**Kick-off: benchtop hot melt glue dispensing robot with two tables**

Our dealers' customers glue small parts by hand. They need a bench machine that lays hot melt on one table while the operator reloads the other. We plan 300 machines a year. Dealers install and repair them with hand tools and a small stock of spares.

**Work**
- Each table has a work area of at least 160 x 120 mm, all of it within the nozzle's reach.
- Parts lie in raised holders. The nozzle must lift clear of parts that stand 60 mm above the holder.
- Each table carries 10 kg. The vertical axis carries 5 kg beyond the glue head, for customers' add-ons.
- Speed is at least 400 mm/s horizontally and 200 mm/s vertically. Position repeats within 0.2 mm.

**Glue**
- The machine takes the standard 300 cc cartridge: 47.6 mm diameter, 215 mm long, M15 x 1.5 nose, open top of 46.4 mm bore, pushed out by air.
- Glue runs at 150 °C. It must start and stop cleanly at the nozzle.
- The operator opens the cartridge chamber by hand while it is hot, and trapped air must escape before the closure comes free.

**Site**
- Everything, including moving parts, cables and plugs, stays within 900 mm width, 750 mm depth and 1,200 mm height.
- Mass is at most 70 kg, so that two people can place it with straps.
- Supplies are 220 V single phase, at most 850 W, and shop air at 0.4 to 0.6 MPa through 6 mm tube.
- Our teach pendant plugs into a DE-9 socket with RS-232.
- The room is a dry workshop. Glue strings and dust are normal and must stay off the guides.

**Stopping**
- One emergency stop button halts all axes and shuts off the glue. The head must not drop, then or in a power cut.

Please come back with a layout, the critical loads, and an open list of what still needs testing.

---

**What the brief asks of the machine**

Three cases set the sizes:
- Lifting: a head of about 5 kg, 5 kg of add-ons and 1.1 kg of carriage, rail blocks and slide plate make 11.1 kg, or 109 N.
- Table: 10 kg of holder and parts, possibly off centre.
- Cartridge closure: the head regulator can pass 0.85 MPa. On the 46.4 mm bore that is 1,691 mm² x 0.85 = 1,440 N.

**Decisions**

1. **The bridge stands still and the tables move.** A travelling bridge over two fixed tables would span both stations, so gluing one part would sweep a beam over the operator's hands at the other. Here X and Z ride on a fixed bridge, and each table has its own Y axis. With a table fully forward, its holder ends 34 mm in front of the nozzle's axis.

2. **Travels follow from the tables.** The tables are 180 x 140 mm, 272 mm apart. Their outer edges lie 226 mm from the middle, so X gets 500 mm of travel (±250). Y gets 300 mm, which covers the table and brings it out for loading. Z gets 100 mm. The nozzle's tip then rises to 380 mm above the bench, 73 mm over the holder's top at 307 mm.

3. **Belts drive all four axes.** A 10 mm lead screw would need 2,400 rpm at 400 mm/s, where a stepper has little torque left. A 20-tooth pulley on a 3 mm pitch belt moves 60 mm a turn and needs 400 rpm.
   - X and Y: a 1.26 N·m motor on a 9.55 mm pitch radius holds 132 N. About half, 65 N, should remain at 500 mm/s. That accelerates a loaded table of about 11 kg at 5.8 m/s², and the loaded X axis of about 15 kg at 4.3 m/s².
   - Z: a 2 N·m motor holds 209 N, with about 136 N left at 250 mm/s, against 109 N of weight. A belt does not hold a load by itself, so this motor has a spring-applied brake of at least 2 N·m.

4. **One drive kit serves every axis.** Motor plate, idler, belt clamp, jaw, flag, sensor and 12 mm rail blocks are the same on all four, so a dealer stocks one set, three belt lengths and two kinds of motor. The idler slides 8 mm inward, which lets an endless belt pass over the flanges, and 2 mm outward for tension.

5. **Guides are paired 12 mm ball rails, 59 mm apart, with four blocks an axis.** X carries the head and add-ons up to 166 mm ahead of its rails: 98 N x 0.166 m / 0.059 m / 2 blocks = 138 N each. On Y, 10 kg at a table's corner puts about 170 N on one block. Catalogue ratings are in kilonewtons. The bridge is a closed box 96 mm high. Under 147 N at mid-span it bends by less than 0.01 mm.

6. **End stops fit the room that is left.** X has 600 mm between the columns for 500 mm of travel and a 94 mm carriage, which leaves 3 mm at each end. The 18 mm polyurethane buffers therefore sit 15 mm deep in the columns. Y uses 30 mm rubber buffers, and Z uses 3 mm pads.

7. **The glue valve stands in front of a heated feed block.** Straight under the barrel, its air cylinder and stroke screw would lie in the glue's path. Beside the block, the whole valve fits under the barrel seat.
   - A 4 mm needle lifts 1 mm off a metal seat right above the nozzle. Needle and seat are 420 steel, with both cones ground after hardening.
   - The spring closes with 15.3 N/mm x 3.5 mm = 54 N, against 8 N of glue pressure and about 16 N of seal drag.
   - Air at 0.4 MPa on the ring between 20 and 8 mm lifts with 264 mm² x 0.4 = 105.6 N. The open spring and the drag need 85 N.
   - The air elbow is nickel-plated brass with FKM seals for 150 °C. A plastic one would soften inside the guard that the head still needs.

8. **The barrel heats evenly and keeps its heat.** An aluminium sleeve, 48 mm in bore with a 6 mm wall, spreads the heat of a 400 W band. Sleeve, seat and glue take about 1.3 kJ/K, so 130 K needs some 7 minutes of heating. The core of the glue will lag behind.
   - The feed block has its own 100 W heater and controller, because it loses heat differently. Each circuit has a thermal fuse.
   - A 6 mm laminate spacer separates the seat from the head plate. About 8 W should pass, screws included.
   - The PTFE jacket has 2.5 mm of end room. At a mean rise of 80 K it grows about 1.9 mm.

9. **Metal holds the pressure and plastic is only the grip.** A PTFE cap would creep under 1,440 N when hot. A brass M54 x 2 nut carries the load on 15 mm of thread, and the sleeve's four M3 screws take 360 N each, or 72 MPa. The nut turns round the air stem, so plug and hose stand still. While it is unscrewed, the plug's seal leaves the cartridge with 13 mm of thread still engaged, and the air escapes by a vent.

10. **Cables are split by where they go.** The chain carries seven lines: Z motor, brake, sensor, two heater cables and two air tubes. The X motor sits at the bridge's right end, so its lead rises in the right column. The Z leads and the X sensor's lead rise in the left one. The heat controls and the valve's air regulator sit in a box on the left column; the cartridge's regulator rides on the head.

11. **The stop holds Z first.** One contact cuts the brake, the glue solenoid and a relay coil. The relay drops 0.15 s later and then cuts the drives. The other contact cuts the step pulses.

**Making 300 a year**

- **6063 extrusions, sawn and drilled:** base sides, front, columns, bridge, beds, carriages and long covers. Eleven dies serve thirteen pieces, since left and right sides share a die, as do the columns. Sections stay constant, and only windows, slots and the seats of rails and blocks are milled.
- **6061, milled:** tables, plates, blocks and valve body. Most need two set-ups, with edge holes made in jigs.
- **Laser-cut sheet:** steel for floor, rear panel and side box, powder coated with bare earth points; aluminium and stainless for small covers and plates.
- **Turned:** heat sleeve, brass nut, piston, nozzle, stem, PTFE jacket and cap.
- **Milled ABS:** part holders, which change with each customer's part.
- **Bought:** motors, rails, belts, chain, drivers, supply, heaters, controllers and pneumatics.

**Assembly and service**

1. Join sides and cross members; add feet, the floor with its electrics, and the deck.
2. Build each axis on the bench. Set the Y modules on dowels, then add carriages, covers, tables and holders.
3. Erect the left column, the bridge on its dowels, then the right column.
4. Add the X carriage and cover, then the Z module.
5. Build, wire and leak-test the head hot on the bench. Hang it on two dowels and six M4 screws, which stay reachable beside the jacket.
6. Fit side box, chain, cables and tubes. Close front and rear last.

For service, the floor drops out on six screws with the machine on trestles. Hatches behind the bridge reach the X motor and idler.

**Check against the brief**

| Target | Verdict |
|---|---|
| 160 x 120 mm, all reached | Met: 180 x 140 mm, with 24 mm of X to spare |
| Clear 60 mm parts | Met: 73 mm |
| 10 kg a table | Met: about 170 N on the worst block with the load at a corner, against a dynamic rating of about 3.7 kN |
| 5 kg beyond the head | To be tested: 136 N estimated against 109 N, to which the second Z brake and the guard will add |
| 400 and 200 mm/s | To be tested; drives laid out for 500 and 250 |
| Repeat within 0.2 mm | To be tested; open loop, and a full step is 0.3 mm, so the drivers must run in microsteps |
| Cartridge, air, pendant | Cartridge met: 48 mm bore, M15 x 1.5 thread and 3 mm of room above it; pendant met: DE-9 socket with RS-232; air to be tested at 0.4 MPa, where the valve opens with 20 N to spare before losses in regulator and tube |
| 150 °C, clean start and stop | To be tested |
| Opens hot, air escapes first | Vent met: 13 mm of thread still holds when the seal leaves; grip temperature to be tested |
| 900 x 750 x 1,200 mm | Met: about 790 x 650 x 1,040, with chain, cord and air tube at their furthest; the pendant's plug has 100 mm of depth left in front |
| 70 kg | To be weighed; estimate 60 kg |
| 850 W | Met: 206 W at 24 V is about 240 W drawn, plus 500 W of heaters |
| Guides kept clean | To be tested; covers leave running slots |
| Stop, no drop | Not met: the stop is not a rated safety circuit, and a broken belt would drop the head. A 2 N·m brake holds 209 N against 109 N; brake and timing to be tested |
| Hand tools, few spares | Spares met by the shared drive kit; repairs with hand tools to be tested, since bearings and needle seat are pressed in; idler and seat plate must be stocked with them fitted |

Weak spots:
- The stop uses a single relay and is not a rated safety circuit. A dual-channel safety relay must replace it, with delayed contacts for the drives so that Z is still held first. Whether such contacts carry the drives' 8 A or need two contactors behind them, and where these fit under the deck, has to be worked out.
- Without encoders, a stalled axis loses its place until it homes again. This stays open: whether a check at the home sensor between parts is enough, or the motors need encoders, has to be worked out.
- The nozzle comes no lower than 97 mm above the table, so flat work needs a raised holder.
- Z has little force left for acceleration at full load: 27 N on 11.1 kg gives 2.4 m/s² before friction. If second brake and guard use that up, Z needs a stronger motor.
- The brake holds the head through the Z belt, so a broken belt would let it drop. Z needs a second, spring-applied brake that grips the rail itself and also closes when the carriage falls from a broken belt or a stalled motor. How it senses the fall and whether it fits between the rail blocks under the carriage have to be worked out; its weight and the guard's come off Z's spare 27 N.
- Barrel seat, valve and feed block are unguarded hot metal, and a hot cartridge, which stands 15 mm proud, needs a glove. An insulated guard must enclose seat, valve and feed block down to the nozzle, and carry a hot-surface sign for the nozzle, which stays bare; how warm it gets outside is to be tested. How it lets cable and air tube through, and comes off for service, has to be worked out: the valve heater's cable loops under the feed block, and the tube passes the seat by about 1 mm.
- Nothing keeps the operator's hands away from the moving head and tables. Each station needs a screen or a light curtain; which one, and how it acts on the axes, is still open.

The model below still lacks the safety relay, the second Z brake, the insulated guard and the hand protection. I hold back its release until all four are in it.

design.py (build123d, millimetres) builds the pieces and their assembly, and ends with product, the parts list, where each made piece names the folder of its shop programs. Its other words: bodies: what moves as one, the first standing still; joins: how the copies of a body hold; joints: a tree, each at 0 in the pose drawn; stops: copies that meet at the end of a range; loops: pins that close a linkage; couples: gears, screws, belts and cables; springs: their two ends; cables: drawn only; order: each copy with the way it comes from, and how far; show: about six seconds of the product at work; carries: the load of its use; yearly: how many are made in a year; spec: the ratings, loads, sizes and flows of such a product; drives: what moves each axis; tools: tool points with their payload. Part 1 of 4:

FILE: design.py
"""Benchtop hot melt dispensing robot: a fixed bridge with X and Z slides, two Y tables and a heated 300 cc head."""

import functools
import math
from collections import defaultdict
from contextlib import contextmanager

from build123d import *


RIGHT, LEFT, BACK, FRONT, UP, DOWN = (1, 0, 0), (-1, 0, 0), (0, 1, 0), (0, -1, 0), (0, 0, 1), (0, 0, -1)
BOTH = (-1, 1)
CUT = Mode.SUBTRACT
PITCH = {3: 0.5, 4: 0.7, 5: 0.8, 6: 1, 8: 1.25}
CLEAR = {3: 3.4, 4: 4.5, 5: 5.5, 6: 6.6, 8: 9}
G14, G14_PITCH = 13.157, 1.337  # ISO 228 G1/4
G18, G18_PITCH = 9.728, 0.907  # ISO 228 G1/8
SHEET = 1.5
EDGE_BREAK, DIE_ROUND = 0.3, 0.5  # where a hand meets them, cut edges are chamfered in the programs and extruded ones rounded in the die

# Base
HALF_W = 300
BASE_D = 513
BASE_Z, DECK_Z = 20, 140
BASE_H = DECK_Z - BASE_Z
SIDE_T, FLANGE_T = 27, 8
DECK_HALF = HALF_W - SIDE_T
DECK_T, FLOOR_T = 8, 2
CROSS_Y, CROSS_W, CROSS_H = (70, 405), 25, 40
CROSS_TOP = DECK_Z - DECK_T
CROSS_BOLTS_Z = (CROSS_TOP - 10, CROSS_TOP - 30)
FLOOR_X, FLOOR_SCREWS_Y, FEET_Y, FOOT_D = 258, (15, 256, 498), (55, 463), 44
FLANK_Z = (50, 118)  # rows of screws in the sides' flanks
CHEEK_SCREW_Y = 10
SLOPE_TOP, SLOPE_FOOT = (-11, DECK_Z), (-56, 98)
SLOPE = math.degrees(math.atan2(SLOPE_TOP[1] - SLOPE_FOOT[1], SLOPE_TOP[0] - SLOPE_FOOT[0]))
SLOPE_FACE = Pos(0, *SLOPE_TOP) * Rot(SLOPE, 0, 0) * Pos(0, -32, 0)
APRON_Y, FRONT_T = -41, 3
FRONT_PORTS = [(-8, 133), (-49, 88), (-34, 27)]
BUTTONS_X, STOP_X = (-134, 109, 155, 247), 201
MAINS_SWITCH_AT, PENDANT_AT = (210, APRON_Y, 44), (-224, APRON_Y, 45)
ROCKER_CUT = (28, 22)
DSUB_PITCH = 25  # DE-9 socket
FAN_AT, FAN_PITCH = (-30, 76), 71.5  # 80 mm fan
INLET_AT, INLET_PITCH = (60, 70), 36  # IEC 60320 C14
REAR_GLANDS = [(-190, 100), (-220, 100)]
SUPPLY_AT, SUPPLY_HOLES = (180, 250), (50, 150)
DRIVERS_X, DRIVER_Y, DRIVER_PITCH = {"z": -150, "y1": -85, "y2": -20, "x": 45}, 320, 112
RELAY_AT, RELAY_PITCH = (60, 150), 60
STRIP_AT, STRIP_PITCH = (180, 400), 56
FUSES_AT, FUSES_H = (92, 320), 28
EARTH_AT, REAR_EARTH, FRAME_EARTH_Y, FRONT_EARTH_Y = (90, 430), (25, 45), 436, -15
BOARD_AT, BOARD_SIZE, BOARD_T, STANDOFF = (-100, 150), (160, 100), 1.6, 10
BOARD_HOLES = [(x, y) for x in (-75, 0, 75) for y in (-45, 45)]
BOARD_PLUGS = {  # keyed headers
    "z drive": (-56, 43), "y1 drive": (-18, 43), "y2 drive": (18, 43), "x drive": (56, 43), "y1 home": (-37, 43), "y2 home": (37, 43),
    "z home": (-72, 29), "x home": (-72, 14), "brake": (-72, -12), "valve": (-72, -27),
    "pendant": (-55, -43), "buttons": (-22, -43), "stop": (22, -43), "fan": (50, -43), "relay": (71, -18), "power": (71, 16),
}

# Columns and bridge
COLUMN_T, COLUMN_D, COLUMN_Y = 27, 95, 446.5
COLUMN_FRONT = COLUMN_Y - COLUMN_D / 2
COLUMN_Z, COLUMN_TOP = 30, 602
COLUMN_RIB = 22
COLUMN_DOWEL_Y, DUCT_Z, DUCT_D = 31, 84, 25
BEAM_DUCT_Z = 521
CAP_T, CAP_SCREW = 2, (20.5, 41)
BEAM_Z, BEAM_HALF, BEAM_BACK = 552, 48, -74
BEAM_PORTS = [(s * 43, w) for s in BOTH for w in (-4.5, -57)]
BEAM_DOWELS = [(s * 35, -4.5) for s in BOTH]
X_BUFFER_W, X_BUFFER_D, X_BUFFER_L, X_BUFFER_SUNK = 14, 10, 18, 15  # a pair takes 1.8 J, the loaded axis at full speed, in 3 mm
HATCH_V, HATCH_HOLES = 266, (85, 44)
X_COVER_SCREW = (321.5, 15.5)

# Parts that all four axes share. An axis's own frame: u across, v along, w up from the rails' seat
GAUGE, RAIL_PITCH = 59, 25  # MGN12 rails
BLOCK_H, BLOCK_HOLES = 13, 20  # MGN12H blocks
RAIL_SEAT, BLOCK_SEAT = (22, GAUGE / 2 + 6), (15.8, 42.6)  # milled strips
BED_BACK, BED_FLOOR = -9, -6
SADDLE_TOP, TUNNEL = 20, 16
MOUNT_T, MOUNT_HOLES = 8, (66, 28)
MOTOR_FACE = BED_BACK - MOUNT_T
NEMA_HOLES, NEMA_PILOT = 47.14, 38.1  # NEMA 23
TEETH, BELT_PITCH, BELT_W, BELT_LOW = 20, 3, 15, -5  # HTD 3M
PITCH_R = TEETH * BELT_PITCH / (2 * math.pi)
PULLEY_R, BELT_BACK, TOOTH_H = PITCH_R - 0.38, 1.2, 1.2
JAW_U, JAW_T, JAW_SCREW = PULLEY_R + BELT_BACK - 0.2, 3, (3, 12.7)  # the jaw squeezes the belt into the grooves
CLAMP_L, CLAMP_SCREW, CLAMP_U = 7 * BELT_PITCH, (2.5, 7.5), 5.5  # it stays clear of the X pulleys' flanges with the buffers pressed home
FLAG_L, FLAG_BLADE = 26, (6, 9)  # the blade's length, and the heights between which it narrows to the clamp's
SENSOR_WIDTH, SENSOR_GAP, SENSOR_PITCH, SENSOR_FOOT = 10, 4, 16, 3
SENSOR_U = round((CLAMP_U - PULLEY_R + TOOTH_H) / 2, 1)  # midway between the clamp and the teeth of the belt's return run, 1.7 clear of each
FLAG_U = SENSOR_U + SHEET / 2
IDLER_LOCK, IDLER_EDGE, JACK_L, NUT_BAR_T = (17.5, 8), -8, 16, 4
SLACKEN, TAKE_UP = 8, 2  # the idler's stroke; the belt passes over a flange from 5.5
BEARINGS_W = (-7, 8)
AXES = {  # places along v
    "y": dict(travel=300, rail=420, motor=222, idler=-220.5, sensor=-158, clamp=0, blocks=25, carriage=100),
    "x": dict(travel=500, rail=595, motor=268, idler=-284, sensor=-248, clamp=-8, blocks=23.5, carriage=94),
    "z": dict(travel=100, rail=290, motor=114, idler=-126, sensor=58, clamp=0, blocks=65, carriage=186),
}

# Y axes and fixtures
Y_SPACING, Y_MIDDLE, Y_BED_L = 272, 252, 495
Y_HALF, Y_COVER_TOP, Y_BLOCK_T = 55, 23, 10
Y_BED_SCREW_U, Y_BED_DOWEL_U = 48, 17
Y_FACE_SCREWS = [(s * u, w) for s in BOTH for u, w in ((50, 18), (41, 1))]
Y_LIP_SCREW_W, Y_END_SCREW_U, Y_END_GRIP = 11, 27, 12
Y_BUFFERS, BUFFER_D, BUFFER_L = [(s * 42, 12.5) for s in BOTH], 15, 30
WING_TOP, WING_SCREWS = 26, (123, 60)
TABLE, TABLE_GRID = (180, 140, 8), (36, 40)
FIXTURE, FIXTURE_SHIFT = (134, 220, 15), 8
FIXTURE_DOWELS = 110
UPRIGHT, NEST_H = (11, 64, 92), 17
NEST_Y = FIXTURE_SHIFT + (FIXTURE[1] - UPRIGHT[1]) / 2
UPRIGHT_SPAN, NEST_SCREW_PITCH, UPRIGHT_SCREW_PITCH = FIXTURE[0] - UPRIGHT[0], 54, 40

# X and Z axes
X_SEAT_Y, ARM_TOP, ARM_BOLTS, ARM_DOWEL, ARM_SINK = 420, 33, (108, GAUGE), 40, 3
Z_SEAT_Y = X_SEAT_Y - ARM_TOP + BED_BACK
Z_BED_L, Z_HALF, Z_BLOCK_T, Z_COVER_W = 292, 46, 10, 21
Z_TOP = BEAM_Z + Z_BED_L / 2 + Z_BLOCK_T
Z_BLOCK_SCREWS = [(s * 40, -4.5) for s in BOTH]
Z_PADS = [(s * u, 15.5) for s in BOTH for u in (22, 34.5)]  # on each end block
Z_COVER_SCREWS = (36, Z_BED_L + Z_BLOCK_T)
Z_WING_TOP = 32
SLIDE_HALF, SLIDE_TOP, SLIDE_SCREW_U = 51, 118, 45.5
SLIDE_SCREWS = [(s * SLIDE_SCREW_U, v) for s in BOTH for v in (-80, -20, 20, 65)]
HEAD_SCREWS = [(s * SLIDE_SCREW_U, v) for s in BOTH for v in (-40, 0, 80)]  # beside the jacket, so that the head comes off whole
SLIDE_DOWELS = [(s * SLIDE_SCREW_U, 45) for s in BOTH]
SLIDE_T, HEAD_PLATE_T = 8, 6
BRACKET_T, BRACKET_SCREWS = 3, [(s * 26, 4) for s in BOTH]

HEAD_X, SLIDE_Z, TABLES_Y = -208, 512, {"y1": 121, "y2": 106}

# Head
BARREL_Y, VALVE_Y = 282, 254
HEAD_PLATE_Y = Z_SEAT_Y - Z_WING_TOP - SLIDE_T - HEAD_PLATE_T
BARREL_BACK = HEAD_PLATE_Y - BARREL_Y
BARREL_SCREW_X, SPACER_T = 28, 6
HEAD_PLATE_TOP, TIE_AT, HEATER_CABLE = 660, (39, 654), 5.5
SEAT_Z, SEAT_T, SEAT_BOSS = 442, 12, 2
SLEEVE_Z, SLEEVE_L, SLEEVE_D, SLEEVE_BORE, SLEEVE_SCREWS = SEAT_Z + SEAT_T + SEAT_BOSS, 202, 60, 48, 38.2
FITTINGS_Z, SLEEVE_FITTINGS = 166, {"earth": 5, "clip": 37.5, "thermocouple": 90, "fuse": 125}  # degrees round the sleeve
JACKET_D, JACKET_BORE = 83, 75
JACKET_ROOM = 2.5  # under the collar, for the PTFE to grow into when hot
COLLAR_Z, NECK_D, CAP_Z, CAP_H, STEM_L = 651, 55, 704, 37, 47
RING_Z, RING_H, RING_D, RING_SCREW_X = 568.5, 25, 102, 46
LEAD_HOLE, COLLAR_FLANGE = (21, 28), 11
ADAPTER_H = 17
FEED_L, FEED_DOWEL = 107, (10, 11)
HEATER_AT, PROBE_AT, CUT_OUT_AT, FEED_EARTH = (-9, -58), (-9, -48), (6.5, -65), (-6.5, -36.5)  # on the back of the feed block
HEATER_WELL, PROBE_WELL = 26, 18
HOOD_Z, HOOD_D, HOOD_END, HOOD_GLAND = (-80, -22), 22, 8, 10.5
VALVE_Z, VALVE_W, VALVE_H, VALVE_CAP_H, SEAT_PLATE_T = 335, 30, 55, 9, 10
VALVE_SCREWS, VALVE_BOLT = 23, (10, 16.5)
GLUE_PORT_Z, AIR_PORT_Z = 10, 38
LIP_SEAL_Z, CHAMBER_D = 23, 11
PISTON_Z, NEEDLE_SEAT_Z, NEEDLE_LIFT, SPRING_Z, SPRING_L = 379.5, 316, 1, 383, 10
SPRING_D, SPRING_WIRE, SPRING_COILS, SPRING_FREE = 12, 1.5, 2.5, 13.5
CAP_SPIGOT = 3  # with the stroke screw backed out, it stops the piston before the spring is solid
NOZZLE_L = 26
REGULATOR_H, GAUGE_OFFSET = 42, -10

# Side box; its own origin is its lower front corner at the column
BOX_AT = (-HALF_W - COLUMN_T, 385, 252)
BOX_W, BOX_H = 93.5, 350
BOX_D = 150
PANEL_X = -48.5
HEAT_SWITCH_Z, CONTROLLERS_Z, PANEL_GAUGE_Z, PANEL_REGULATOR_Z = 314, (259, 192), 103, 44
GAUGE_SCREWS = [(24.5 * math.cos(math.radians(a)), 24.5 * math.sin(math.radians(a))) for a in (90, 210, 330)]
BOX_PLUGS, AIR_INLET = [(-76, 45), (-76, 85)], (-24, 55)
BOX_GLANDS, BOX_GROMMETS = [(-22, 128), (-52, 128)], [(-25, 325), (-50, 325)]
BOX_BOLTS = [(COLUMN_Y + s * COLUMN_RIB - BOX_AT[1], z) for s in BOTH for z in (80, 300)]
LID_SCREWS = [(y, z) for y in (9, BOX_D - 9) for z in (9, BOX_H - 9)]
SSR_AT, SSR_PITCH = [(124, z) for z in CONTROLLERS_Z], 47.6
SOLENOID_AT, SOLENOID_PITCH, TEE_AT, BOX_STRIP_AT, BOX_EARTH = (85, 112), 30, (30, 142), (112, 60), (90, 20)

# Cable chain, 15 x 40 inside
LINKS, LINK_PITCH, LINK_H, LINK_W, LINK_BEND = 27, 25, 21, 50, 36
CHAIN_Y = 456
CHAIN_START = (-252, BEAM_Z + BEAM_HALF + LINK_H / 2)
CHAIN_END = (HEAD_X + 50, Z_TOP - LINK_H / 2)
CHAIN_SCREW = (16, 12)  # behind the pivot, and to each side
CHAIN_SLOT = (-286, 16, 26)  # where the Z leads leave the beam


# ---------------------------------------------------------------- features

_holes, _threads = [], []


def piece(make):
    """Builds a piece once, and keeps its hole table and its threads with it."""

    @functools.cache
    @functools.wraps(make)
    def made(*sizes):
        _holes.clear(), _threads.clear()
        part = make(*sizes)
        part.holes, part.threads = list(_holes), list(_threads)
        return part

    return made


def along(at, way, length):
    return tuple(Vector(at) + Vector(way) * length)


def corners(dx, dy, x=0, y=0):
    return [(x + i * dx / 2, y + j * dy / 2) for i in BOTH for j in BOTH]


def level(points, z):
    return [(x, y, z) for x, y in points]


def both_sides(half):
    """A closed outline from its right half."""
    return half + [(-x, y) for x, y in reversed(half)]


def block(x, y, z, mode=Mode.ADD):
    """A box; each size is a width about the origin, or (from, to)."""
    spans = [sorted(s) if isinstance(s, tuple) else (-s / 2, s / 2) for s in (x, y, z)]
    with Locations(tuple((a + b) / 2 for a, b in spans)):
        Box(*(b - a for a, b in spans), mode=mode)


def rods(points, way, d, length, mode=Mode.ADD):
    with Locations(*[Plane(p, z_dir=way) for p in points]):
        Cylinder(d / 2, length, align=(Align.CENTER, Align.CENTER, Align.MIN), mode=mode)


def cones(points, way, d0, d1, length, mode=Mode.ADD):
    with Locations(*[Plane(p, z_dir=way) for p in points]):
        Cone(d0 / 2, d1 / 2, length, align=(Align.CENTER, Align.CENTER, Align.MIN), mode=mode)


def disc(d, z0, z1, mode=Mode.ADD):
    rods([(0, 0, z0)], UP, d, z1 - z0, mode)


def outline(points, radius=0):
    with BuildSketch() as sketch:
        Polygon(*points, align=None)
        if radius:
            fillet(sketch.vertices(), radius)
    return sketch.sketch


def rectangle(w, h, radius=0, at=((0, 0),)):
    with BuildSketch() as sketch:
        with Locations(*at):
            RectangleRounded(w, h, radius) if radius else Rectangle(w, h)
    return sketch.sketch


def hexagon(across):
    with BuildSketch() as sketch:
        RegularPolygon(across / 2, 6, major_radius=False)
    return sketch.sketch


def raised(sketch, z0, z1, mode=Mode.ADD):
    """A sketch in x and y, extruded along z."""
    extrude(Pos(0, 0, z0) * sketch, z1 - z0, dir=UP, mode=mode)


def drawn(sketch, y0, y1, mode=Mode.ADD):
    """A sketch in x and z, extruded along y."""
    extrude(Plane.XZ.offset(-y0) * sketch, y1 - y0, dir=BACK, mode=mode)


def across(sketch, x0, x1, mode=Mode.ADD):
    """A sketch in y and z, extruded along x."""
    extrude(Plane.YZ.offset(x0) * sketch, x1 - x0, dir=RIGHT, mode=mode)


def cut_out(sketch, way, depth):
    """A window, from a sketch that lies on the wall."""
    extrude(sketch, depth, dir=way, mode=CUT)


def turned(profile, mode=Mode.ADD):
    """A profile of (diameter, z), revolved about z."""
    revolve(Plane.XZ * outline([(d / 2, z) for d, z in profile]), Axis.Z, mode=mode)


def bent(outer, inner, radius):
    """The section of a bent sheet, from the corners of its outer and inner faces."""
    with BuildSketch() as sketch:
        Polygon(*outer, *reversed(inner), align=None)
        for points, r in ((outer, radius + SHEET), (inner, radius)):
            fillet([v for v in sketch.vertices() if any(math.dist((v.X, v.Y), p) < 0.01 for p in points[1:-1])], r)
    return sketch.sketch


def thread(male, d, start, end, pitch=None):
    start, end = (p if isinstance(p, tuple) else (0, 0, p) for p in (start, end))
    _threads.append({"male": male, "d": d, "pitch": pitch or PITCH[d], "from": start, "to": end})


def holes(points, way, d, depth, counterbore=None, countersink=None, ream=False, blind=False, flat=False):
    """Drilled or reamed holes that enter at the points."""
    rods(points, way, d, depth, CUT)
    if counterbore:
        rods(points, way, *counterbore, CUT)
    if countersink:
        cones(points, way, countersink, d, (countersink - d) / 2, CUT)
    _holes.extend(dict(at=p, way=way, d=d, depth=depth, counterbore=counterbore, countersink=countersink, ream=ream, blind=blind, flat=flat) for p in points)


def sunk(points, way, m, depth):
    """Holes for ISO 10642 countersunk screws."""
    holes(points, way, CLEAR[m], depth, countersink=2.24 * m)


def dowel_holes(points, way, d, depth, blind=False):
    holes(points, way, d, depth, countersink=d + 0.6, ream=True, blind=blind)


def tapped(points, way, m, depth, blind=True, pitch=None):
    """Tapped holes; a blind one is drilled three pitches deeper."""
    pitch = pitch or PITCH[m]
    core = round(round((m - pitch) / 0.05) * 0.05, 2)
    rods(points, way, m, depth, CUT)
    if blind:
        rods(points, way, core, depth + 3 * pitch, CUT)
    for p in points:
        thread(False, m, p, along(p, way, depth), pitch)
        _holes.append(dict(at=p, way=way, d=core, depth=depth + 3 * pitch * blind, tap=m, pitch=pitch, tap_depth=depth, blind=blind))


def rail_holes(axis):
    count = (AXES[axis]["rail"] - 15) // RAIL_PITCH + 1
    return [(k - (count - 1) / 2) * RAIL_PITCH for k in range(count)]


def rail_screws(axis):
    return [(s * GAUGE / 2, v) for s in BOTH for v in rail_holes(axis)]


def block_screws(axis):
    return [p for u, v in corners(GAUGE, 2 * AXES[axis]["blocks"]) for p in corners(BLOCK_HOLES, BLOCK_HOLES, u, v)]


def clamp_screws(axis):
    return [(CLAMP_SCREW[0], AXES[axis]["clamp"] + s * CLAMP_SCREW[1]) for s in BOTH]


def mount_screws(axis):
    return corners(*MOUNT_HOLES, 0, AXES[axis]["motor"])


def idler_screws(axis):
    return [(s * IDLER_LOCK[0], AXES[axis]["idler"] + IDLER_LOCK[1]) for s in BOTH]


def sensor_screws(axis):
    return [(SENSOR_U, AXES[axis]["sensor"] + s * SENSOR_PITCH / 2) for s in BOTH]


def sensor_lead(axis):
    """Where the home sensor's lead passes through the bed."""
    return (SENSOR_U, AXES[axis]["sensor"] + 21)


def bed_holes(axis):
    """What every bed has: threads for rails, motor plate and sensor, holes for the idler's screws, and windows for both pulleys."""
    tapped(level(rail_screws(axis), 0), DOWN, 3, -BED_BACK, blind=False)
    tapped(level(mount_screws(axis), 0), DOWN, 4, -BED_BACK, blind=False)
    floor = BED_FLOOR - BED_BACK
    tapped(level(sensor_screws(axis), BED_FLOOR), DOWN, 3, floor, blind=False)
    holes([(*sensor_lead(axis), BED_FLOOR)], DOWN, 8, floor)
    holes(level(idler_screws(axis), BED_FLOOR), DOWN, CLEAR[4], floor)
    cut_out(pulley_windows(axis), DOWN, floor)


def pulley_windows(axis):
    with BuildSketch(Plane.XY.offset(BED_FLOOR)) as sketch:
        with Locations((0, AXES[axis]["motor"])):
            Circle(14)
        with Locations((0, AXES[axis]["idler"] + (SLACKEN - TAKE_UP) / 2)):
            SlotCenterToCenter(SLACKEN + TAKE_UP, 24.5, 90)
        with Locations((0, AXES[axis]["idler"] - 9.5)):  # a spanner reaches the jack screws
            RectangleRounded(43, 10, 4.2)
    return sketch.sketch


def shoulder():
    """The ridge that the master rail is set against."""
    with Locations((GAUGE / 2 + 7, 0.5)):
        Rectangle(2, 1)


# ---------------------------------------------------------------- base

def side_section(side):
    """Hollow extrusion with a T-slot on top and a flange for floor and feet; x runs inward from the flank."""
    inward = lambda points: outline([(-side * x, z) for x, z in points])
    low, high = (z - BASE_Z for z in FLANK_Z)
    with BuildSketch() as sketch:
        add(inward([(0, 0), (55, 0), (55, FLANGE_T), (SIDE_T, FLANGE_T), (SIDE_T, BASE_H), (17, BASE_H), (17, 117), (19.5, 117), (19.5, 113), (9.5, 113), (9.5, 117), (12, 117), (12, BASE_H), (0, BASE_H)]))
        add(inward([(5, 7), (22, 7), (22, 44), (5, 44), (5, low + 7), (10, low + 7), (10, low - 7), (5, low - 7)]), mode=CUT)
        add(inward([(5, 48), (22, 48), (22, 108), (10, 108), (10, high - 7), (5, high - 7)]), mode=CUT)
    return sketch.sketch


def base_side(side):
    inward = (-side, 0, 0)
    with BuildPart() as part:
        drawn(side_section(side), 0, BASE_D)
        holes([(0, y, z - BASE_Z) for y in CROSS_Y for z in CROSS_BOLTS_Z], inward, CLEAR[6], SIDE_T, counterbore=(11, SIDE_T - 5))
        tapped([(0, COLUMN_Y + s * COLUMN_RIB, z - BASE_Z) for s in BOTH for z in FLANK_Z], inward, 6, 10, blind=False)
        tapped([(0, CHEEK_SCREW_Y, z - BASE_Z) for z in FLANK_Z], inward, 4, 10, blind=False)
        dowel_holes([(0, COLUMN_Y + s * COLUMN_DOWEL_Y, DUCT_Z - BASE_Z) for s in BOTH], inward, 5.98, 5)
        holes([(0, COLUMN_Y, DUCT_Z - BASE_Z)], inward, DUCT_D, SIDE_T)
        tapped([(-side * 5, BASE_D, z - BASE_Z) for z in FLANK_Z], FRONT, 4, 10)
        tapped([(side * (FLOOR_X - HALF_W), y, 0) for y in FLOOR_SCREWS_Y], UP, 4, FLANGE_T, blind=False)
        tapped([(side * (FLOOR_X - HALF_W), y, 0) for y in FEET_Y], UP, 8, FLANGE_T, blind=False)
        if side > 0:
            tapped([(FLOOR_X - HALF_W, FRAME_EARTH_Y, 0)], UP, 4, FLANGE_T, blind=False)
    return part.part


@piece
def make_left_side():
    return base_side(-1)


@piece
def make_right_side():
    return base_side(1)


@piece
def make_cross_member():
    with BuildPart() as part:
        block(2 * DECK_HALF, CROSS_W, (-CROSS_H, 0))
        for s in BOTH:
            tapped([(s * DECK_HALF, 0, z - CROSS_TOP) for z in CROSS_BOLTS_Z], (-s, 0, 0), 6, 14)
        tapped([(s * Y_SPACING / 2, 0, 0) for s in BOTH], DOWN, 4, 10)
        tapped([(s * Y_SPACING / 2 + t * Y_BED_SCREW_U, 0, 0) for s in BOTH for t in BOTH], DOWN, 5, 12)
        dowel_holes([(s * Y_SPACING / 2 + Y_BED_DOWEL_U, 0, 0) for s in BOTH], DOWN, 3.98, 10, blind=True)
    return part.part


@piece
def make_deck():
    axis = AXES["y"]
    with BuildPart() as part:
        block(2 * DECK_HALF - 0.6, (0.3, BASE_D - 0.3), (0, DECK_T))
        for x in (-Y_SPACING / 2, Y_SPACING / 2):  # windows and screws lie under the Y beds
            raised(rectangle(78, 62, 2, [(x, Y_MIDDLE + axis["motor"])]), 0, DECK_T, CUT)
            raised(rectangle(62, 44, 4, [(x, Y_MIDDLE + axis["idler"] + 5)]), 0, DECK_T, CUT)
            holes([(x + SENSOR_U, Y_MIDDLE + sensor_lead("y")[1], DECK_T)], DOWN, 12, DECK_T)
            holes([(x + u, Y_MIDDLE + v, DECK_T) for u, v in sensor_screws("y")], DOWN, 5, DECK_T)
            holes([(x + u, y, DECK_T) for u in (-Y_BED_SCREW_U, Y_BED_DOWEL_U, Y_BED_SCREW_U) for y in CROSS_Y], DOWN, 8, DECK_T)
            sunk([(x, y, DECK_T) for y in CROSS_Y], DOWN, 4, DECK_T)
    return part.part


def pair(at, pitch):
    """Two holes, one behind the other."""
    return [(at[0], at[1] + s * pitch / 2) for s in BOTH]


FLOOR_STUDS = [p for x in DRIVERS_X.values() for p in pair((x, DRIVER_Y), DRIVER_PITCH)] + pair(RELAY_AT, RELAY_PITCH) + pair(FUSES_AT, STRIP_PITCH)
FLOOR_STUDS += [(STRIP_AT[0] + s * STRIP_PITCH / 2, STRIP_AT[1]) for s in BOTH]
BOARD_POSTS = [(BOARD_AT[0] + x, BOARD_AT[1] + y) for x, y in BOARD_HOLES]
FLOOR_SCREWS = [(s * FLOOR_X, y) for s in BOTH for y in FLOOR_SCREWS_Y]
FEET = [(s * FLOOR_X, y) for s in BOTH for y in FEET_Y]


@piece
def make_floor():
    """The tray of the electrics. It clears the feet, and comes down with six screws out while the machine stands on trestles."""
    with BuildPart() as part:
        raised(rectangle(2 * HALF_W - 4, BASE_D - 2, 3, [(0, BASE_D / 2)]), 0, FLOOR_T)
        raised(rectangle(4, 30, 1.9, [(x, 30) for x in range(-100, 101, 10)]), 0, FLOOR_T, CUT)  # air inlet
        holes(level(FLOOR_SCREWS + corners(*SUPPLY_HOLES, *SUPPLY_AT), FLOOR_T), DOWN, CLEAR[4], FLOOR_T)
        holes(level(FEET, FLOOR_T), DOWN, FOOT_D + 2, FLOOR_T)
        holes(level(BOARD_POSTS, FLOOR_T), DOWN, 4.2, FLOOR_T)
        holes(level(FLOOR_STUDS + [EARTH_AT], FLOOR_T), DOWN, 4, FLOOR_T)
    return part.part


FRONT_FACE = [SLOPE_TOP, SLOPE_FOOT, (SLOPE_FOOT[0], 75), (APRON_Y, 70), (APRON_Y, BASE_Z)]


def front_outline(back):
    with BuildSketch() as sketch:
        Polygon((back, DECK_Z), *FRONT_FACE, (back, BASE_Z), align=None)
        fillet([v for v in sketch.vertices() if v.X < 0], 4)
    return sketch.sketch


def front_section():
    with BuildSketch() as room:
        add(front_outline(10))
        offset(amount=-FRONT_T)
    with BuildSketch() as sketch:
        add(front_outline(0))
        add(room.sketch, mode=CUT)
        with Locations(*FRONT_PORTS):  # solid bosses, drilled and tapped at the ends
            RectangleRounded(9, 9, 2)
        with Locations((APRON_Y + 5, BASE_Z + 5)):
            Rectangle(6, 6)
    return sketch.sketch


def apron_windows():
    apron = Plane.XZ.offset(-APRON_Y)
    return [apron * rectangle(*ROCKER_CUT, 2.1, [MAINS_SWITCH_AT[::2]]), apron * rectangle(19, 11, 2.1, [PENDANT_AT[::2]])]


@piece
def make_front_panel():
    inward = tuple(-Plane(SLOPE_FACE).z_dir)
    on_slope = lambda x: tuple((SLOPE_FACE * Pos(x, 0, 0)).position)
    with BuildPart() as part:
        across(front_section(), -HALF_W, HALF_W)
        holes([on_slope(x) for x in BUTTONS_X], inward, 19.2, FRONT_T)
        holes([on_slope(STOP_X)], inward, 22.3, FRONT_T)
        for window in apron_windows():
            cut_out(window, BACK, FRONT_T)
        holes([along(PENDANT_AT, RIGHT, s * DSUB_PITCH / 2) for s in BOTH], BACK, 3.2, FRONT_T)
        holes([(FLOOR_X, FRONT_EARTH_Y, BASE_Z)], UP, 4, FRONT_T)  # earth stud
        for s in BOTH:
            tapped([(s * HALF_W, y, z) for y, z in FRONT_PORTS], (-s, 0, 0), 4, 10)
    return part.part


CHEEK_SCREWS = FRONT_PORTS + [(CHEEK_SCREW_Y, z) for z in FLANK_Z]


@piece
def make_front_cheek():
    with BuildPart() as part:
        raised(front_outline(2 * CHEEK_SCREW_Y), 0, SHEET)
        holes(level(CHEEK_SCREWS, SHEET), DOWN, CLEAR[4], SHEET)
    return part.part


REAR_TOP, REAR_LIP, REAR_BEND = DECK_Z + 2.5, 10.5, 1
REAR_SCREWS = [(s * (HALF_W - 5), z) for s in BOTH for z in FLANK_Z]
INLET_SCREWS = [(INLET_AT[0] + s * INLET_PITCH / 2, INLET_AT[1]) for s in BOTH]


@piece
def make_rear_panel():
    outside = lambda points: [(x, SHEET, z) for x, z in points]
    with BuildPart() as part:
        under = REAR_TOP - SHEET
        across(bent([(SHEET, BASE_Z), (SHEET, REAR_TOP), (-REAR_LIP, REAR_TOP)], [(0, BASE_Z), (0, under), (-REAR_LIP, under)], REAR_BEND), -HALF_W, HALF_W)
        holes(outside(REAR_SCREWS + corners(FAN_PITCH, FAN_PITCH, *FAN_AT)), FRONT, CLEAR[4], SHEET)
        holes(outside(INLET_SCREWS), FRONT, CLEAR[3], SHEET)
        holes(outside(REAR_GLANDS), FRONT, 12.4, SHEET)
        holes(outside([REAR_EARTH]), FRONT, 4, SHEET)
        drawn(rectangle(27.6, 31.6, 1, [INLET_AT]), 0, SHEET, CUT)
        for row in range(-32, 33, 8):  # fan grille
            drawn(rectangle(round(2 * math.sqrt(38**2 - row**2)), 5, 2.4, [(FAN_AT[0], FAN_AT[1] + row)]), 0, SHEET, CUT)
    return part.part


@piece
def make_controller_board():
    with BuildPart() as part:
        block(*BOARD_SIZE, (0, BOARD_T))
        holes(level(BOARD_HOLES, BOARD_T), DOWN, 3.2, BOARD_T)
    return part.part


# ---------------------------------------------------------------- columns and bridge

def column_section(side):
    """Three chambers, of which the middle one is the cable duct; x runs outward from the inner face."""
    outward = lambda points, s=1, radius=0: outline([(side * x, s * y) for x, y in points], radius)
    with BuildSketch() as sketch:
        add(rectangle(COLUMN_T, COLUMN_D, 1.5, [(side * COLUMN_T / 2, 0)]))
        add(outward([(0, -17), (1, -17), (1, 17), (0, 17)]), mode=CUT)
        fillet([v for v in sketch.vertices() if abs(v.X) < 0.01 and abs(v.Y) < COLUMN_RIB], DIE_ROUND)
        add(outward([(5, -17), (23, -17), (23, 17), (5, 17)], 1, 2), mode=CUT)
        for s in BOTH:
            add(outward([(5, 27), (23, 27), (23, 36), (15, 36), (15, 43), (5, 43)], s, 1), mode=CUT)
    return sketch.sketch


BEAM_BOLTS = [(X_SEAT_Y - w, BEAM_Z + u) for u, w in BEAM_PORTS]
X_BUFFERS = [(X_SEAT_Y - X_BUFFER_W, BEAM_Z + s * GAUGE / 2) for s in BOTH]


def column(side):
    inward, outer = (-side, 0, 0), side * COLUMN_T
    with BuildPart() as part:
        raised(column_section(side), 0, COLUMN_TOP - COLUMN_Z)
        holes([(outer, s * COLUMN_RIB, z - COLUMN_Z) for s in BOTH for z in FLANK_Z], inward, CLEAR[6], COLUMN_T)
        holes([(outer, y - COLUMN_Y, z - COLUMN_Z) for y, z in BEAM_BOLTS], inward, CLEAR[5], COLUMN_T, counterbore=(9, COLUMN_T - 5))
        dowel_holes([(0, s * COLUMN_DOWEL_Y, DUCT_Z - COLUMN_Z) for s in BOTH], (side, 0, 0), 6.04, 5)
        dowel_holes([(0, X_SEAT_Y - w - COLUMN_Y, BEAM_Z + u - COLUMN_Z) for u, w in BEAM_DOWELS], (side, 0, 0), 4.04, 7, blind=True)
        wells = [(y - COLUMN_Y, z - COLUMN_Z) for y, z in X_BUFFERS]
        holes([(0, *at) for at in wells], (side, 0, 0), X_BUFFER_D + 1.5, X_BUFFER_SUNK, blind=True, flat=True)
        tapped([(side * X_BUFFER_SUNK, *at) for at in wells], (side, 0, 0), 4, 7)
        holes([(side, 0, z - COLUMN_Z) for z in (DUCT_Z, BEAM_DUCT_Z)], (side, 0, 0), DUCT_D, 4)
        tapped([(side * CAP_SCREW[0], s * CAP_SCREW[1], COLUMN_TOP - COLUMN_Z) for s in BOTH], DOWN, 4, 10)
        tapped([(side * (X_COVER_SCREW[0] - HALF_W), -COLUMN_D / 2, BEAM_Z + s * X_COVER_SCREW[1] - COLUMN_Z) for s in BOTH], BACK, 4, 11.5, blind=False)
        if side < 0:
            tapped([(outer, BOX_AT[1] + y - COLUMN_Y, BOX_AT[2] + z - COLUMN_Z) for y, z in BOX_BOLTS], inward, 5, 12)
    return part.part


@piece
def make_left_column():
    return column(-1)


@piece
def make_right_column():
    return column(1)


@piece
def make_column_cap():
    with BuildPart() as part:
        raised(rectangle(COLUMN_T, COLUMN_D, 1.5, [(COLUMN_T / 2, 0)]), 0, CAP_T)
        holes([(CAP_SCREW[0], s * CAP_SCREW[1], CAP_T) for s in BOTH], DOWN, CLEAR[4], CAP_T)
    return part.part


def beam_section():
    """The X bed in front, between two lips, and a closed box behind it, whose solid corners are drilled and tapped at the ends."""
    inner = BEAM_HALF - 4
    with BuildSketch() as sketch:
        add(outline(both_sides([(RAIL_SEAT[0], BED_FLOOR), (RAIL_SEAT[0], 0), (45, 0), (45, 9), (BEAM_HALF, 9), (BEAM_HALF, BEAM_BACK)])))
        shoulder()
        add(outline(both_sides([(inner, BED_BACK), (inner, -52), (38.5, -52), (38.5, BEAM_BACK + 4)]), 1), mode=CUT)
    return sketch.sketch


def hatch_windows():  # ways in for motor and idler
    return Plane.XY.offset(BEAM_BACK) * rectangle(75, 76, 5.2, [(0, s * (HALF_W - 28)) for s in BOTH])


def chain_window():
    return Plane.YZ.offset(-BEAM_HALF) * rectangle(*CHAIN_SLOT[1:], 4.2, [(CHAIN_SLOT[0], X_SEAT_Y - CHAIN_Y)])


@piece
def make_beam():
    with BuildPart() as part:
        drawn(beam_section(), -HALF_W, HALF_W)
        bed_holes("x")
        for s in BOTH:
            tapped([(u, s * HALF_W, w) for u, w in BEAM_PORTS], (0, -s, 0), 5, 14)
            dowel_holes([(u, s * HALF_W, w) for u, w in BEAM_DOWELS], (0, -s, 0), 3.98, 8, blind=True)
            tapped(level(corners(*HATCH_HOLES, 0, s * HATCH_V), BEAM_BACK), UP, 3, 8)
        tapped([(-BEAM_HALF, CHAIN_START[0] - CHAIN_SCREW[0], X_SEAT_Y - CHAIN_Y + s * CHAIN_SCREW[1]) for s in BOTH], RIGHT, 3, 4, blind=False)
        cut_out(hatch_windows(), UP, 4)
        cut_out(chain_window(), RIGHT, 4)
    return part.part


@piece
def make_beam_hatch():
    with BuildPart() as part:
        raised(rectangle(2 * BEAM_HALF - 1, 2 * (HALF_W - HATCH_V) - 1, 2), 0, CAP_T)
        holes(level(corners(*HATCH_HOLES), CAP_T), DOWN, CLEAR[3], CAP_T)
        raised(rectangle(4, 40, 1.9, [(u, 0) for u in range(-24, 25, 8)]), 0, CAP_T, CUT)
    return part.part


X_COVER_D = 9


def x_cover_section():
    """A shallow channel, with a rib behind each row of screws."""
    rib = X_COVER_SCREW[1]
    with BuildSketch() as sketch:
        add(outline(both_sides([(41, X_COVER_D), (41, 0), (38, 0), (38, 6), (rib + 3.5, 6), (rib + 3.5, 0), (rib - 3.5, 0), (rib - 3.5, 6)])))
        fillet(sketch.vertices().group_by(Axis.Y)[-1], 3)
        fillet(sketch.vertices().group_by(Axis.Y)[0], DIE_ROUND)
    return sketch.sketch


@piece
def make_x_cover():
    with BuildPart() as part:
        drawn(x_cover_section(), -HALF_W - COLUMN_T, HALF_W + COLUMN_T)
        holes(level(corners(2 * X_COVER_SCREW[1], 2 * X_COVER_SCREW[0]), X_COVER_D), DOWN, CLEAR[4], X_COVER_D)
    return part.part


SADDLE = [(BLOCK_SEAT[0], TUNNEL), (BLOCK_SEAT[0], BLOCK_H)]  # every carriage's underside starts with the tunnel over the belt


def x_carriage_section():
    """Two arms reach forward, over and under the cover; the Z module comes off them whole."""
    return outline(both_sides(SADDLE + [(61, BLOCK_H), (61, ARM_TOP), (44, ARM_TOP), (44, SADDLE_TOP)]))


@piece
def make_x_carriage():
    half = AXES["x"]["carriage"] / 2
    with BuildPart() as part:
        drawn(x_carriage_section(), -half, half)
        sunk(level(block_screws("x") + clamp_screws("x"), SADDLE_TOP), DOWN, 3, SADDLE_TOP - BLOCK_H)
        holes(level(corners(*ARM_BOLTS), BLOCK_H), UP, CLEAR[5], ARM_TOP - BLOCK_H, counterbore=(9.5, ARM_SINK))  # reached from behind, over and under the beam
        holes([(-sensor_screws("z")[0][1], SENSOR_U, ARM_TOP)], DOWN, 5.5, 2, blind=True)  # clears a screw's tip
        dowel_holes([(s * ARM_BOLTS[0] / 2, s * ARM_DOWEL, ARM_TOP) for s in BOTH], DOWN, 3.98, 8, blind=True)
    return part.part


# ---------------------------------------------------------------- drive parts of all four axes

@piece
def make_motor_plate():
    with BuildPart() as part:
        raised(rectangle(74, 58, 4), 0, MOUNT_T)
        disc(NEMA_PILOT + 0.1, 0, MOUNT_T, CUT)
        tapped(level(corners(NEMA_HOLES, NEMA_HOLES), MOUNT_T), DOWN, 4, MOUNT_T, blind=False)
        holes(level(corners(*MOUNT_HOLES), MOUNT_T), DOWN, CLEAR[4], MOUNT_T)
    return part.part


@piece
def make_idler_block():
    """Slides on its two screws; a jack screw bears on each of them to tension the belt. All four are turned from the bed's open side."""
    u, v = IDLER_LOCK
    with BuildPart() as part:
        raised(rectangle(56, 24, 1, [(0, IDLER_EDGE + 12)]), 0, MOUNT_T)
        raised(rectangle(CLEAR[4], CLEAR[4] + SLACKEN + TAKE_UP, 2.2, [(s * u, v + (TAKE_UP - SLACKEN) / 2) for s in BOTH]), 0, MOUNT_T, CUT)
        dowel_holes([(0, 0, MOUNT_T)], DOWN, 6, MOUNT_T)
        tapped([(s * u, IDLER_EDGE, MOUNT_T / 2) for s in BOTH], BACK, 3, 6.5, blind=False)
    return part.part


@piece
def make_nut_bar():
    with BuildPart() as part:
        raised(rectangle(48, 12, 2), 0, NUT_BAR_T)
        tapped([(s * IDLER_LOCK[0], 0, NUT_BAR_T) for s in BOTH], DOWN, 4, NUT_BAR_T, blind=False)
    return part.part


CLIP_W, JOURNAL = BEARINGS_W[1] + 4.25, 4.99  # the inner rings stand still, and slide on
IDLER_PIN = [(5.2, MOTOR_FACE), (6.03, MOTOR_FACE + 1), (6.03, BED_BACK), (7.5, BED_BACK), (7.5, BEARINGS_W[0]), (JOURNAL, BEARINGS_W[0]),
             (JOURNAL, CLIP_W), (3.2, CLIP_W), (3.2, CLIP_W + 0.65), (JOURNAL, CLIP_W + 0.65), (JOURNAL, 14), (4, 14.5)]


@piece
def make_idler_pin():
    """Carries two 695 bearings and a DIN 6799 clip."""
    with BuildPart() as part:
        turned([(0, MOTOR_FACE), *IDLER_PIN, (0, IDLER_PIN[-1][1])])
    return part.part


HEEL = BELT_LOW + BELT_W + 0.3


def tooth_grooves():
    return Plane.YZ.offset(PULLEY_R) * rectangle(2.1, 20, 1, [((k - 3.5) * BELT_PITCH, HEEL - 10) for k in range(8)])


@piece
def make_belt_clamp():
    with BuildPart() as part:
        drawn(outline([(CLAMP_U, BELT_LOW), (PULLEY_R, BELT_LOW), (PULLEY_R, HEEL), (JAW_U, HEEL), (JAW_U, TUNNEL), (FLAG_U, TUNNEL), (FLAG_U, 8), (CLAMP_U, 8)]), -CLAMP_L / 2, CLAMP_L / 2)
        cut_out(tooth_grooves(), LEFT, TOOTH_H)
        tapped([(JAW_U, s * JAW_SCREW[0], JAW_SCREW[1]) for s in BOTH], LEFT, 3, JAW_U - FLAG_U, blind=False)
        tapped([(CLAMP_SCREW[0], s * CLAMP_SCREW[1], TUNNEL) for s in BOTH], DOWN, 3, 8, blind=False)
    return part.part


@piece
def make_belt_jaw():
    with BuildPart() as part:
        raised(outline([(-CLAMP_L / 2, BELT_LOW), (CLAMP_L / 2, BELT_LOW), (CLAMP_L / 2, TUNNEL - 0.2), (-CLAMP_L / 2, TUNNEL - 0.2)], 1), 0, JAW_T)
        holes([(s * JAW_SCREW[0], JAW_SCREW[1], JAW_T) for s in BOTH], DOWN, 3.2, JAW_T)
    return part.part


@piece
def make_home_flag():
    """Its blade passes under a pulley's flange."""
    with BuildPart() as part:
        raised(outline(both_sides([(FLAG_L / 2, 0), (FLAG_L / 2, FLAG_BLADE[0]), (CLAMP_L / 2, FLAG_BLADE[1]), (CLAMP_L / 2, TUNNEL - 0.2)]), 1), 0, SHEET)
        holes([(s * JAW_SCREW[0], JAW_SCREW[1], SHEET) for s in BOTH], DOWN, 3.2, SHEET)
    return part.part


# ---------------------------------------------------------------- Y axes, tables and fixtures

Y_END_V = (Y_BED_L - Y_BLOCK_T) / 2
Y_END_SCREWS = corners(2 * Y_END_SCREW_U, 2 * Y_END_V)
BUFFER_SPACER_L = (Y_BED_L - AXES["y"]["travel"] - AXES["y"]["carriage"]) / 2 - Y_BLOCK_T - BUFFER_L
Y_BED_SCREWS = [(s * Y_BED_SCREW_U, y - Y_MIDDLE) for s in BOTH for y in CROSS_Y]
WING_DOWELS = [(s * WING_SCREWS[0] / 2, 0) for s in BOTH]
FIXTURE_AT = (TABLE_GRID[0] / 2, 0)


def y_bed_section():
    with BuildSketch() as sketch:
        add(outline(both_sides([(RAIL_SEAT[0], BED_FLOOR), (RAIL_SEAT[0], 0), (37.5, 0), (37.5, BED_FLOOR), (Y_HALF - 1, BED_FLOOR), (Y_HALF - 1, BED_BACK)])))
        shoulder()
    return sketch.sketch


def dowel_slot():
    """The rear dowel sets only the bed's direction."""
    return Plane.XY.offset(BED_FLOOR) * rectangle(4.04, 8, 1.6, [(Y_BED_DOWEL_U, CROSS_Y[1] - Y_MIDDLE)])


@piece
def make_y_bed():
    floor = BED_FLOOR - BED_BACK
    with BuildPart() as part:
        drawn(y_bed_section(), -Y_BED_L / 2, Y_BED_L / 2)
        bed_holes("y")
        holes(level(Y_BED_SCREWS, BED_FLOOR), DOWN, CLEAR[5], floor)
        dowel_holes([(Y_BED_DOWEL_U, CROSS_Y[0] - Y_MIDDLE, BED_FLOOR)], DOWN, 4.04, floor)
        cut_out(dowel_slot(), DOWN, floor)
        tapped(level(Y_END_SCREWS, 0), DOWN, 4, -BED_BACK, blind=False)
    return part.part


def y_carriage_section():
    """It dips under the cover's lips and rises outside them."""
    return outline(both_sides(SADDLE + [(44, BLOCK_H), (44, -2), (66.5, -2), (66.5, WING_TOP), (56.5, WING_TOP), (56.5, 4), (51.5, 4), (51.5, SADDLE_TOP)]))


@piece
def make_y_carriage():
    half = AXES["y"]["carriage"] / 2
    with BuildPart() as part:
        drawn(y_carriage_section(), -half, half)
        sunk(level(block_screws("y") + clamp_screws("y"), SADDLE_TOP), DOWN, 3, SADDLE_TOP - BLOCK_H)
        tapped(level(corners(*WING_SCREWS), WING_TOP), DOWN, 5, 12)
        dowel_holes(level(WING_DOWELS, WING_TOP), DOWN, 3.98, 9, blind=True)
    return part.part


def y_cover_section():
    with BuildSketch() as sketch:
        add(outline(both_sides([(Y_HALF, Y_COVER_TOP), (Y_HALF, 5.5), (Y_HALF - 2, 5.5), (Y_HALF - 2, Y_COVER_TOP - 2)])))
        fillet(sketch.vertices().group_by(Axis.Y)[-1], 1.5)
    return sketch.sketch


@piece
def make_y_cover():
    with BuildPart() as part:
        drawn(y_cover_section(), -Y_BED_L / 2, Y_BED_L / 2)
        for s in BOTH:
            holes([(s * Y_HALF, t * Y_END_V, Y_LIP_SCREW_W) for t in BOTH], (-s, 0, 0), CLEAR[3], 2)
    return part.part


@piece
def make_y_end_block():
    """Lies flat here: x is across the axis and y is its height."""
    half, top = Y_HALF - 2.05, Y_COVER_TOP - 2
    with BuildPart() as part:
        block(2 * half, (BED_FLOOR + 0.5, top), Y_BLOCK_T)
        block(70, (BED_FLOOR, 0), Y_BLOCK_T, CUT)  # it stands on the rail seats
        raised(rectangle(6.6, 20, 3.2, [(s * 34.8, -6.5) for s in BOTH]), -Y_BLOCK_T / 2, Y_BLOCK_T / 2, CUT)
        tapped(level(Y_FACE_SCREWS, Y_BLOCK_T / 2), DOWN, 3, Y_BLOCK_T, blind=False)
        tapped(level(Y_BUFFERS, Y_BLOCK_T / 2), DOWN, 4, Y_BLOCK_T, blind=False)
        holes([(s * Y_END_SCREW_U, top, 0) for s in BOTH], FRONT, CLEAR[4], top, counterbore=(7.4, top - Y_END_GRIP))
        for s in BOTH:
            tapped([(s * half, Y_LIP_SCREW_W, 0)], (-s, 0, 0), 3, 5)
    return part.part


@piece
def make_buffer_spacer():
    with BuildPart() as part:
        disc(BUFFER_D, 0, BUFFER_SPACER_L)
        disc(4.2, 0, BUFFER_SPACER_L, CUT)
    return part.part


@piece
def make_y_end_plate():
    with BuildPart() as part:
        raised(outline(both_sides([(Y_HALF, Y_COVER_TOP), (Y_HALF, BED_BACK + 0.3)]), 1.5), 0, SHEET)
        holes(level(Y_FACE_SCREWS, SHEET), DOWN, CLEAR[3], SHEET)
    return part.part


@piece
def make_table():
    w, d, t = TABLE
    with BuildPart() as part:
        raised(rectangle(w, d, 3), 0, t)
        holes(level(corners(*WING_SCREWS), t), DOWN, CLEAR[5], t, counterbore=(10, 5.2))
        dowel_holes(level(WING_DOWELS, 0), UP, 4.04, 5.5, blind=True)
        dowel_holes(level(pair(FIXTURE_AT, FIXTURE_DOWELS), t), DOWN, 3.98, t)
        tapped([(i * TABLE_GRID[0], (j + 0.5) * TABLE_GRID[1], t) for i in range(-2, 3) for j in range(-2, 2)], DOWN, 4, t, blind=False)
    return part.part


UPRIGHT_SCREWS = corners(UPRIGHT_SPAN, UPRIGHT_SCREW_PITCH, 0, NEST_Y)


@piece
def make_fixture_base():
    w, d, t = FIXTURE
    with BuildPart() as part:
        raised(rectangle(w, d, 0, [(0, FIXTURE_SHIFT)]), 0, t)
        holes(level(corners(*TABLE_GRID), t), DOWN, CLEAR[4], t, counterbore=(9, 6))
        holes(level(UPRIGHT_SCREWS, 0), UP, CLEAR[4], t, counterbore=(7.6, 6))
        dowel_holes(level(pair((0, 0), FIXTURE_DOWELS), 0), UP, 4.06, 7, blind=True)
    return part.part

@piece
def make_fixture_upright():
    t, d, h = UPRIGHT
    with BuildPart() as part:
        block(t, d, (0, h))
        tapped(level(pair((0, 0), UPRIGHT_SCREW_PITCH), 0), UP, 4, 13)
        tapped(level(pair((0, 0), NEST_SCREW_PITCH), h), DOWN, 3, 13)
    return part.part


@piece
def make_nest():
    with BuildPart() as part:
        block(FIXTURE[0], UPRIGHT[1], (0, NEST_H))
        raised(rectangle(53, 48, 5.5, [(s * 30, 0) for s in BOTH]), 4, NEST_H, CUT)
        holes(level(corners(UPRIGHT_SPAN, NEST_SCREW_PITCH), NEST_H), DOWN, CLEAR[3], NEST_H, counterbore=(6, 3.5))
    return part.part


# ---------------------------------------------------------------- Z axis

def z_bed_section():
    with BuildSketch() as sketch:
        add(outline(both_sides([(RAIL_SEAT[0], BED_FLOOR), (RAIL_SEAT[0], 0), (43.6, 0), (43.6, Z_COVER_W + 2), (Z_HALF, Z_COVER_W + 2), (Z_HALF, BED_BACK)])))
        shoulder()
    return sketch.sketch


@piece
def make_z_bed():
    with BuildPart() as part:
        drawn(z_bed_section(), -Z_BED_L / 2, Z_BED_L / 2)
        bed_holes("z")
        tapped(level(corners(*ARM_BOLTS[::-1]), 0), DOWN, 5, -BED_BACK, blind=False)
        dowel_holes([(s * ARM_DOWEL, -s * ARM_BOLTS[0] / 2, BED_BACK) for s in BOTH], UP, 4.04, -BED_BACK)
        holes([(Z_HALF, SLIDE_Z - BEAM_Z + s * JAW_SCREW[0], JAW_SCREW[1]) for s in BOTH], LEFT, 4.5, 2.4)  # a key reaches the belt jaw before the carriage goes on
        for s in BOTH:
            tapped([(u, s * Z_BED_L / 2, w) for u, w in Z_BLOCK_SCREWS], (0, -s, 0), 4, 9)
    return part.part


def z_carriage_section():
    """Two wings pass the slots beside the cover."""
    return outline(both_sides(SADDLE + [(42.6, BLOCK_H), (42.6, 24), (50, 24), (50, Z_WING_TOP), (35, Z_WING_TOP), (35, 24), (36.4, 24), (36.4, SADDLE_TOP)]))


Z_INNER_SCREWS = [(u, v) for u, v in block_screws("z") if abs(u) < GAUGE / 2] + clamp_screws("z")
Z_OUTER_SCREWS = [(u, v) for u, v in block_screws("z") if abs(u) > GAUGE / 2]


@piece
def make_z_carriage():
    half = AXES["z"]["carriage"] / 2
    with BuildPart() as part:
        drawn(z_carriage_section(), -half, half)
        sunk(level(Z_INNER_SCREWS, SADDLE_TOP), DOWN, 3, SADDLE_TOP - BLOCK_H)
        holes(level(Z_OUTER_SCREWS, BLOCK_H), UP, CLEAR[3], Z_WING_TOP - BLOCK_H - 6)
        holes(level(Z_OUTER_SCREWS, Z_WING_TOP), DOWN, 6, 6, blind=True, flat=True)
        tapped(level(SLIDE_SCREWS, Z_WING_TOP), DOWN, 4, 8, blind=False)
        dowel_holes(level(SLIDE_DOWELS, Z_WING_TOP), DOWN, 3.98, 8)
    return part.part


@piece
def make_z_end_block():
    """Lies flat here: x is across the axis and y is its depth; the face at z = 0 meets the bed."""
    with BuildPart() as part:
        block(2 * Z_HALF, (BED_BACK, Z_COVER_W), (0, Z_BLOCK_T))
        holes(level(Z_BLOCK_SCREWS, Z_BLOCK_T), DOWN, CLEAR[4], Z_BLOCK_T, counterbore=(7.4, 5))
        tapped(level(BRACKET_SCREWS, Z_BLOCK_T), DOWN, 4, Z_BLOCK_T, blind=False)
        tapped([(s * Z_COVER_SCREWS[0] / 2, Z_COVER_W, Z_BLOCK_T / 2) for s in BOTH], FRONT, 3, 7)
    return part.part


@piece
def make_z_cover():
    with BuildPart() as part:
        raised(rectangle(70, Z_BED_L + 2 * Z_BLOCK_T, 1), 0, CAP_T)
        holes(level(corners(*Z_COVER_SCREWS), CAP_T), DOWN, CLEAR[3], CAP_T)
    return part.part


CHAIN_END_SCREWS = [(CHAIN_END[0] - HEAD_X - CHAIN_SCREW[0], CHAIN_Y - Z_SEAT_Y + s * CHAIN_SCREW[1]) for s in BOTH]


@piece
def make_chain_bracket():
    back = CHAIN_Y - Z_SEAT_Y + LINK_W / 2
    with BuildPart() as part:
        raised(outline([(-Z_HALF, -Z_COVER_W), (Z_HALF, -Z_COVER_W), (Z_HALF, back), (10, back), (-Z_HALF, 30)], 3), 0, BRACKET_T)
        holes([(u, -w, BRACKET_T) for u, w in BRACKET_SCREWS], DOWN, CLEAR[4], BRACKET_T)
        tapped(level(CHAIN_END_SCREWS, BRACKET_T), DOWN, 3, BRACKET_T, blind=False)
    return part.part


SEAT_SCREWS, SADDLE_SCREWS = ([(s * BARREL_SCREW_X, z - SLIDE_Z) for s in BOTH] for z in (SEAT_Z + SEAT_T / 2, RING_Z))


@piece
def make_slide_plate():
    with BuildPart() as part:
        raised(outline(both_sides([(SLIDE_HALF, SLIDE_TOP), (SLIDE_HALF, -95)]), 2), 0, SLIDE_T)
        holes(level(SLIDE_SCREWS, SLIDE_T), DOWN, CLEAR[4], SLIDE_T, counterbore=(8, 4.4))
        tapped(level(HEAD_SCREWS, SLIDE_T), DOWN, 4, SLIDE_T, blind=False)
        dowel_holes(level(SLIDE_DOWELS, 0), UP, 4.04, SLIDE_T)
    return part.part


# ---------------------------------------------------------------- heated barrel

@piece
def make_insulating_spacer():
    """The only support between the hot seat and the head plate; with its two stainless screws it passes about 8 W."""
    with BuildPart() as part:
        raised(rectangle(74, SEAT_T, 2), 0, SPACER_T)
        holes([(s * BARREL_SCREW_X, 0, SPACER_T) for s in BOTH], DOWN, CLEAR[5], SPACER_T, flat=True)
    return part.part


@piece
def make_head_plate():
    """Both heater cables are tied to its upper right corner."""
    low, top = SEAT_Z - SLIDE_Z - 2, HEAD_PLATE_TOP - SLIDE_Z
    with BuildPart() as part:
        raised(outline([(-SLIDE_HALF, low), (SLIDE_HALF, low), (SLIDE_HALF, top), (-34, top), (-SLIDE_HALF, SLIDE_TOP - 20)], 2), 0, HEAD_PLATE_T)
        holes(level(HEAD_SCREWS + [(TIE_AT[0], TIE_AT[1] - SLIDE_Z)], 0), UP, CLEAR[4], HEAD_PLATE_T)
        dowel_holes(level(SLIDE_DOWELS, 0), UP, 4.04, HEAD_PLATE_T)
        sunk(level(SEAT_SCREWS + SADDLE_SCREWS, 0), UP, 5, HEAD_PLATE_T)
    return part.part


@piece
def make_barrel_seat():
    top, back = SEAT_T + SEAT_BOSS, BARREL_BACK - SPACER_T
    with BuildPart() as part:
        with BuildSketch():
            Circle(42)
            with Locations((0, back / 2)):
                Rectangle(84, back)
        extrude(amount=SEAT_T)
        disc(JACKET_BORE - 0.4, SEAT_T, top)  # centres the jacket
        holes([(0, 0, top)], DOWN, 14.2, top, countersink=15.2)
        holes(level(corners(SLEEVE_SCREWS, SLEEVE_SCREWS), 0), UP, CLEAR[3], top, counterbore=(6, 4))
        dowel_holes([(*FEED_DOWEL, 0)], UP, 3.04, 7, blind=True)
        tapped([(s * BARREL_SCREW_X, back, SEAT_T / 2) for s in BOTH], FRONT, 5, 15)
    return part.part


@piece
def make_clamp_saddle():
    with BuildPart() as part:
        raised(outline(both_sides([(38, BARREL_BACK), (RING_D / 2, 24), (RING_D / 2, 0.5)])), -RING_H / 2, RING_H / 2)
        disc(JACKET_D, -RING_H / 2, RING_H / 2, CUT)
        tapped([(s * RING_SCREW_X, 0.5, 0) for s in BOTH], BACK, 4, 10)
        tapped([(s * BARREL_SCREW_X, BARREL_BACK, 0) for s in BOTH], FRONT, 5, 9)
    return part.part
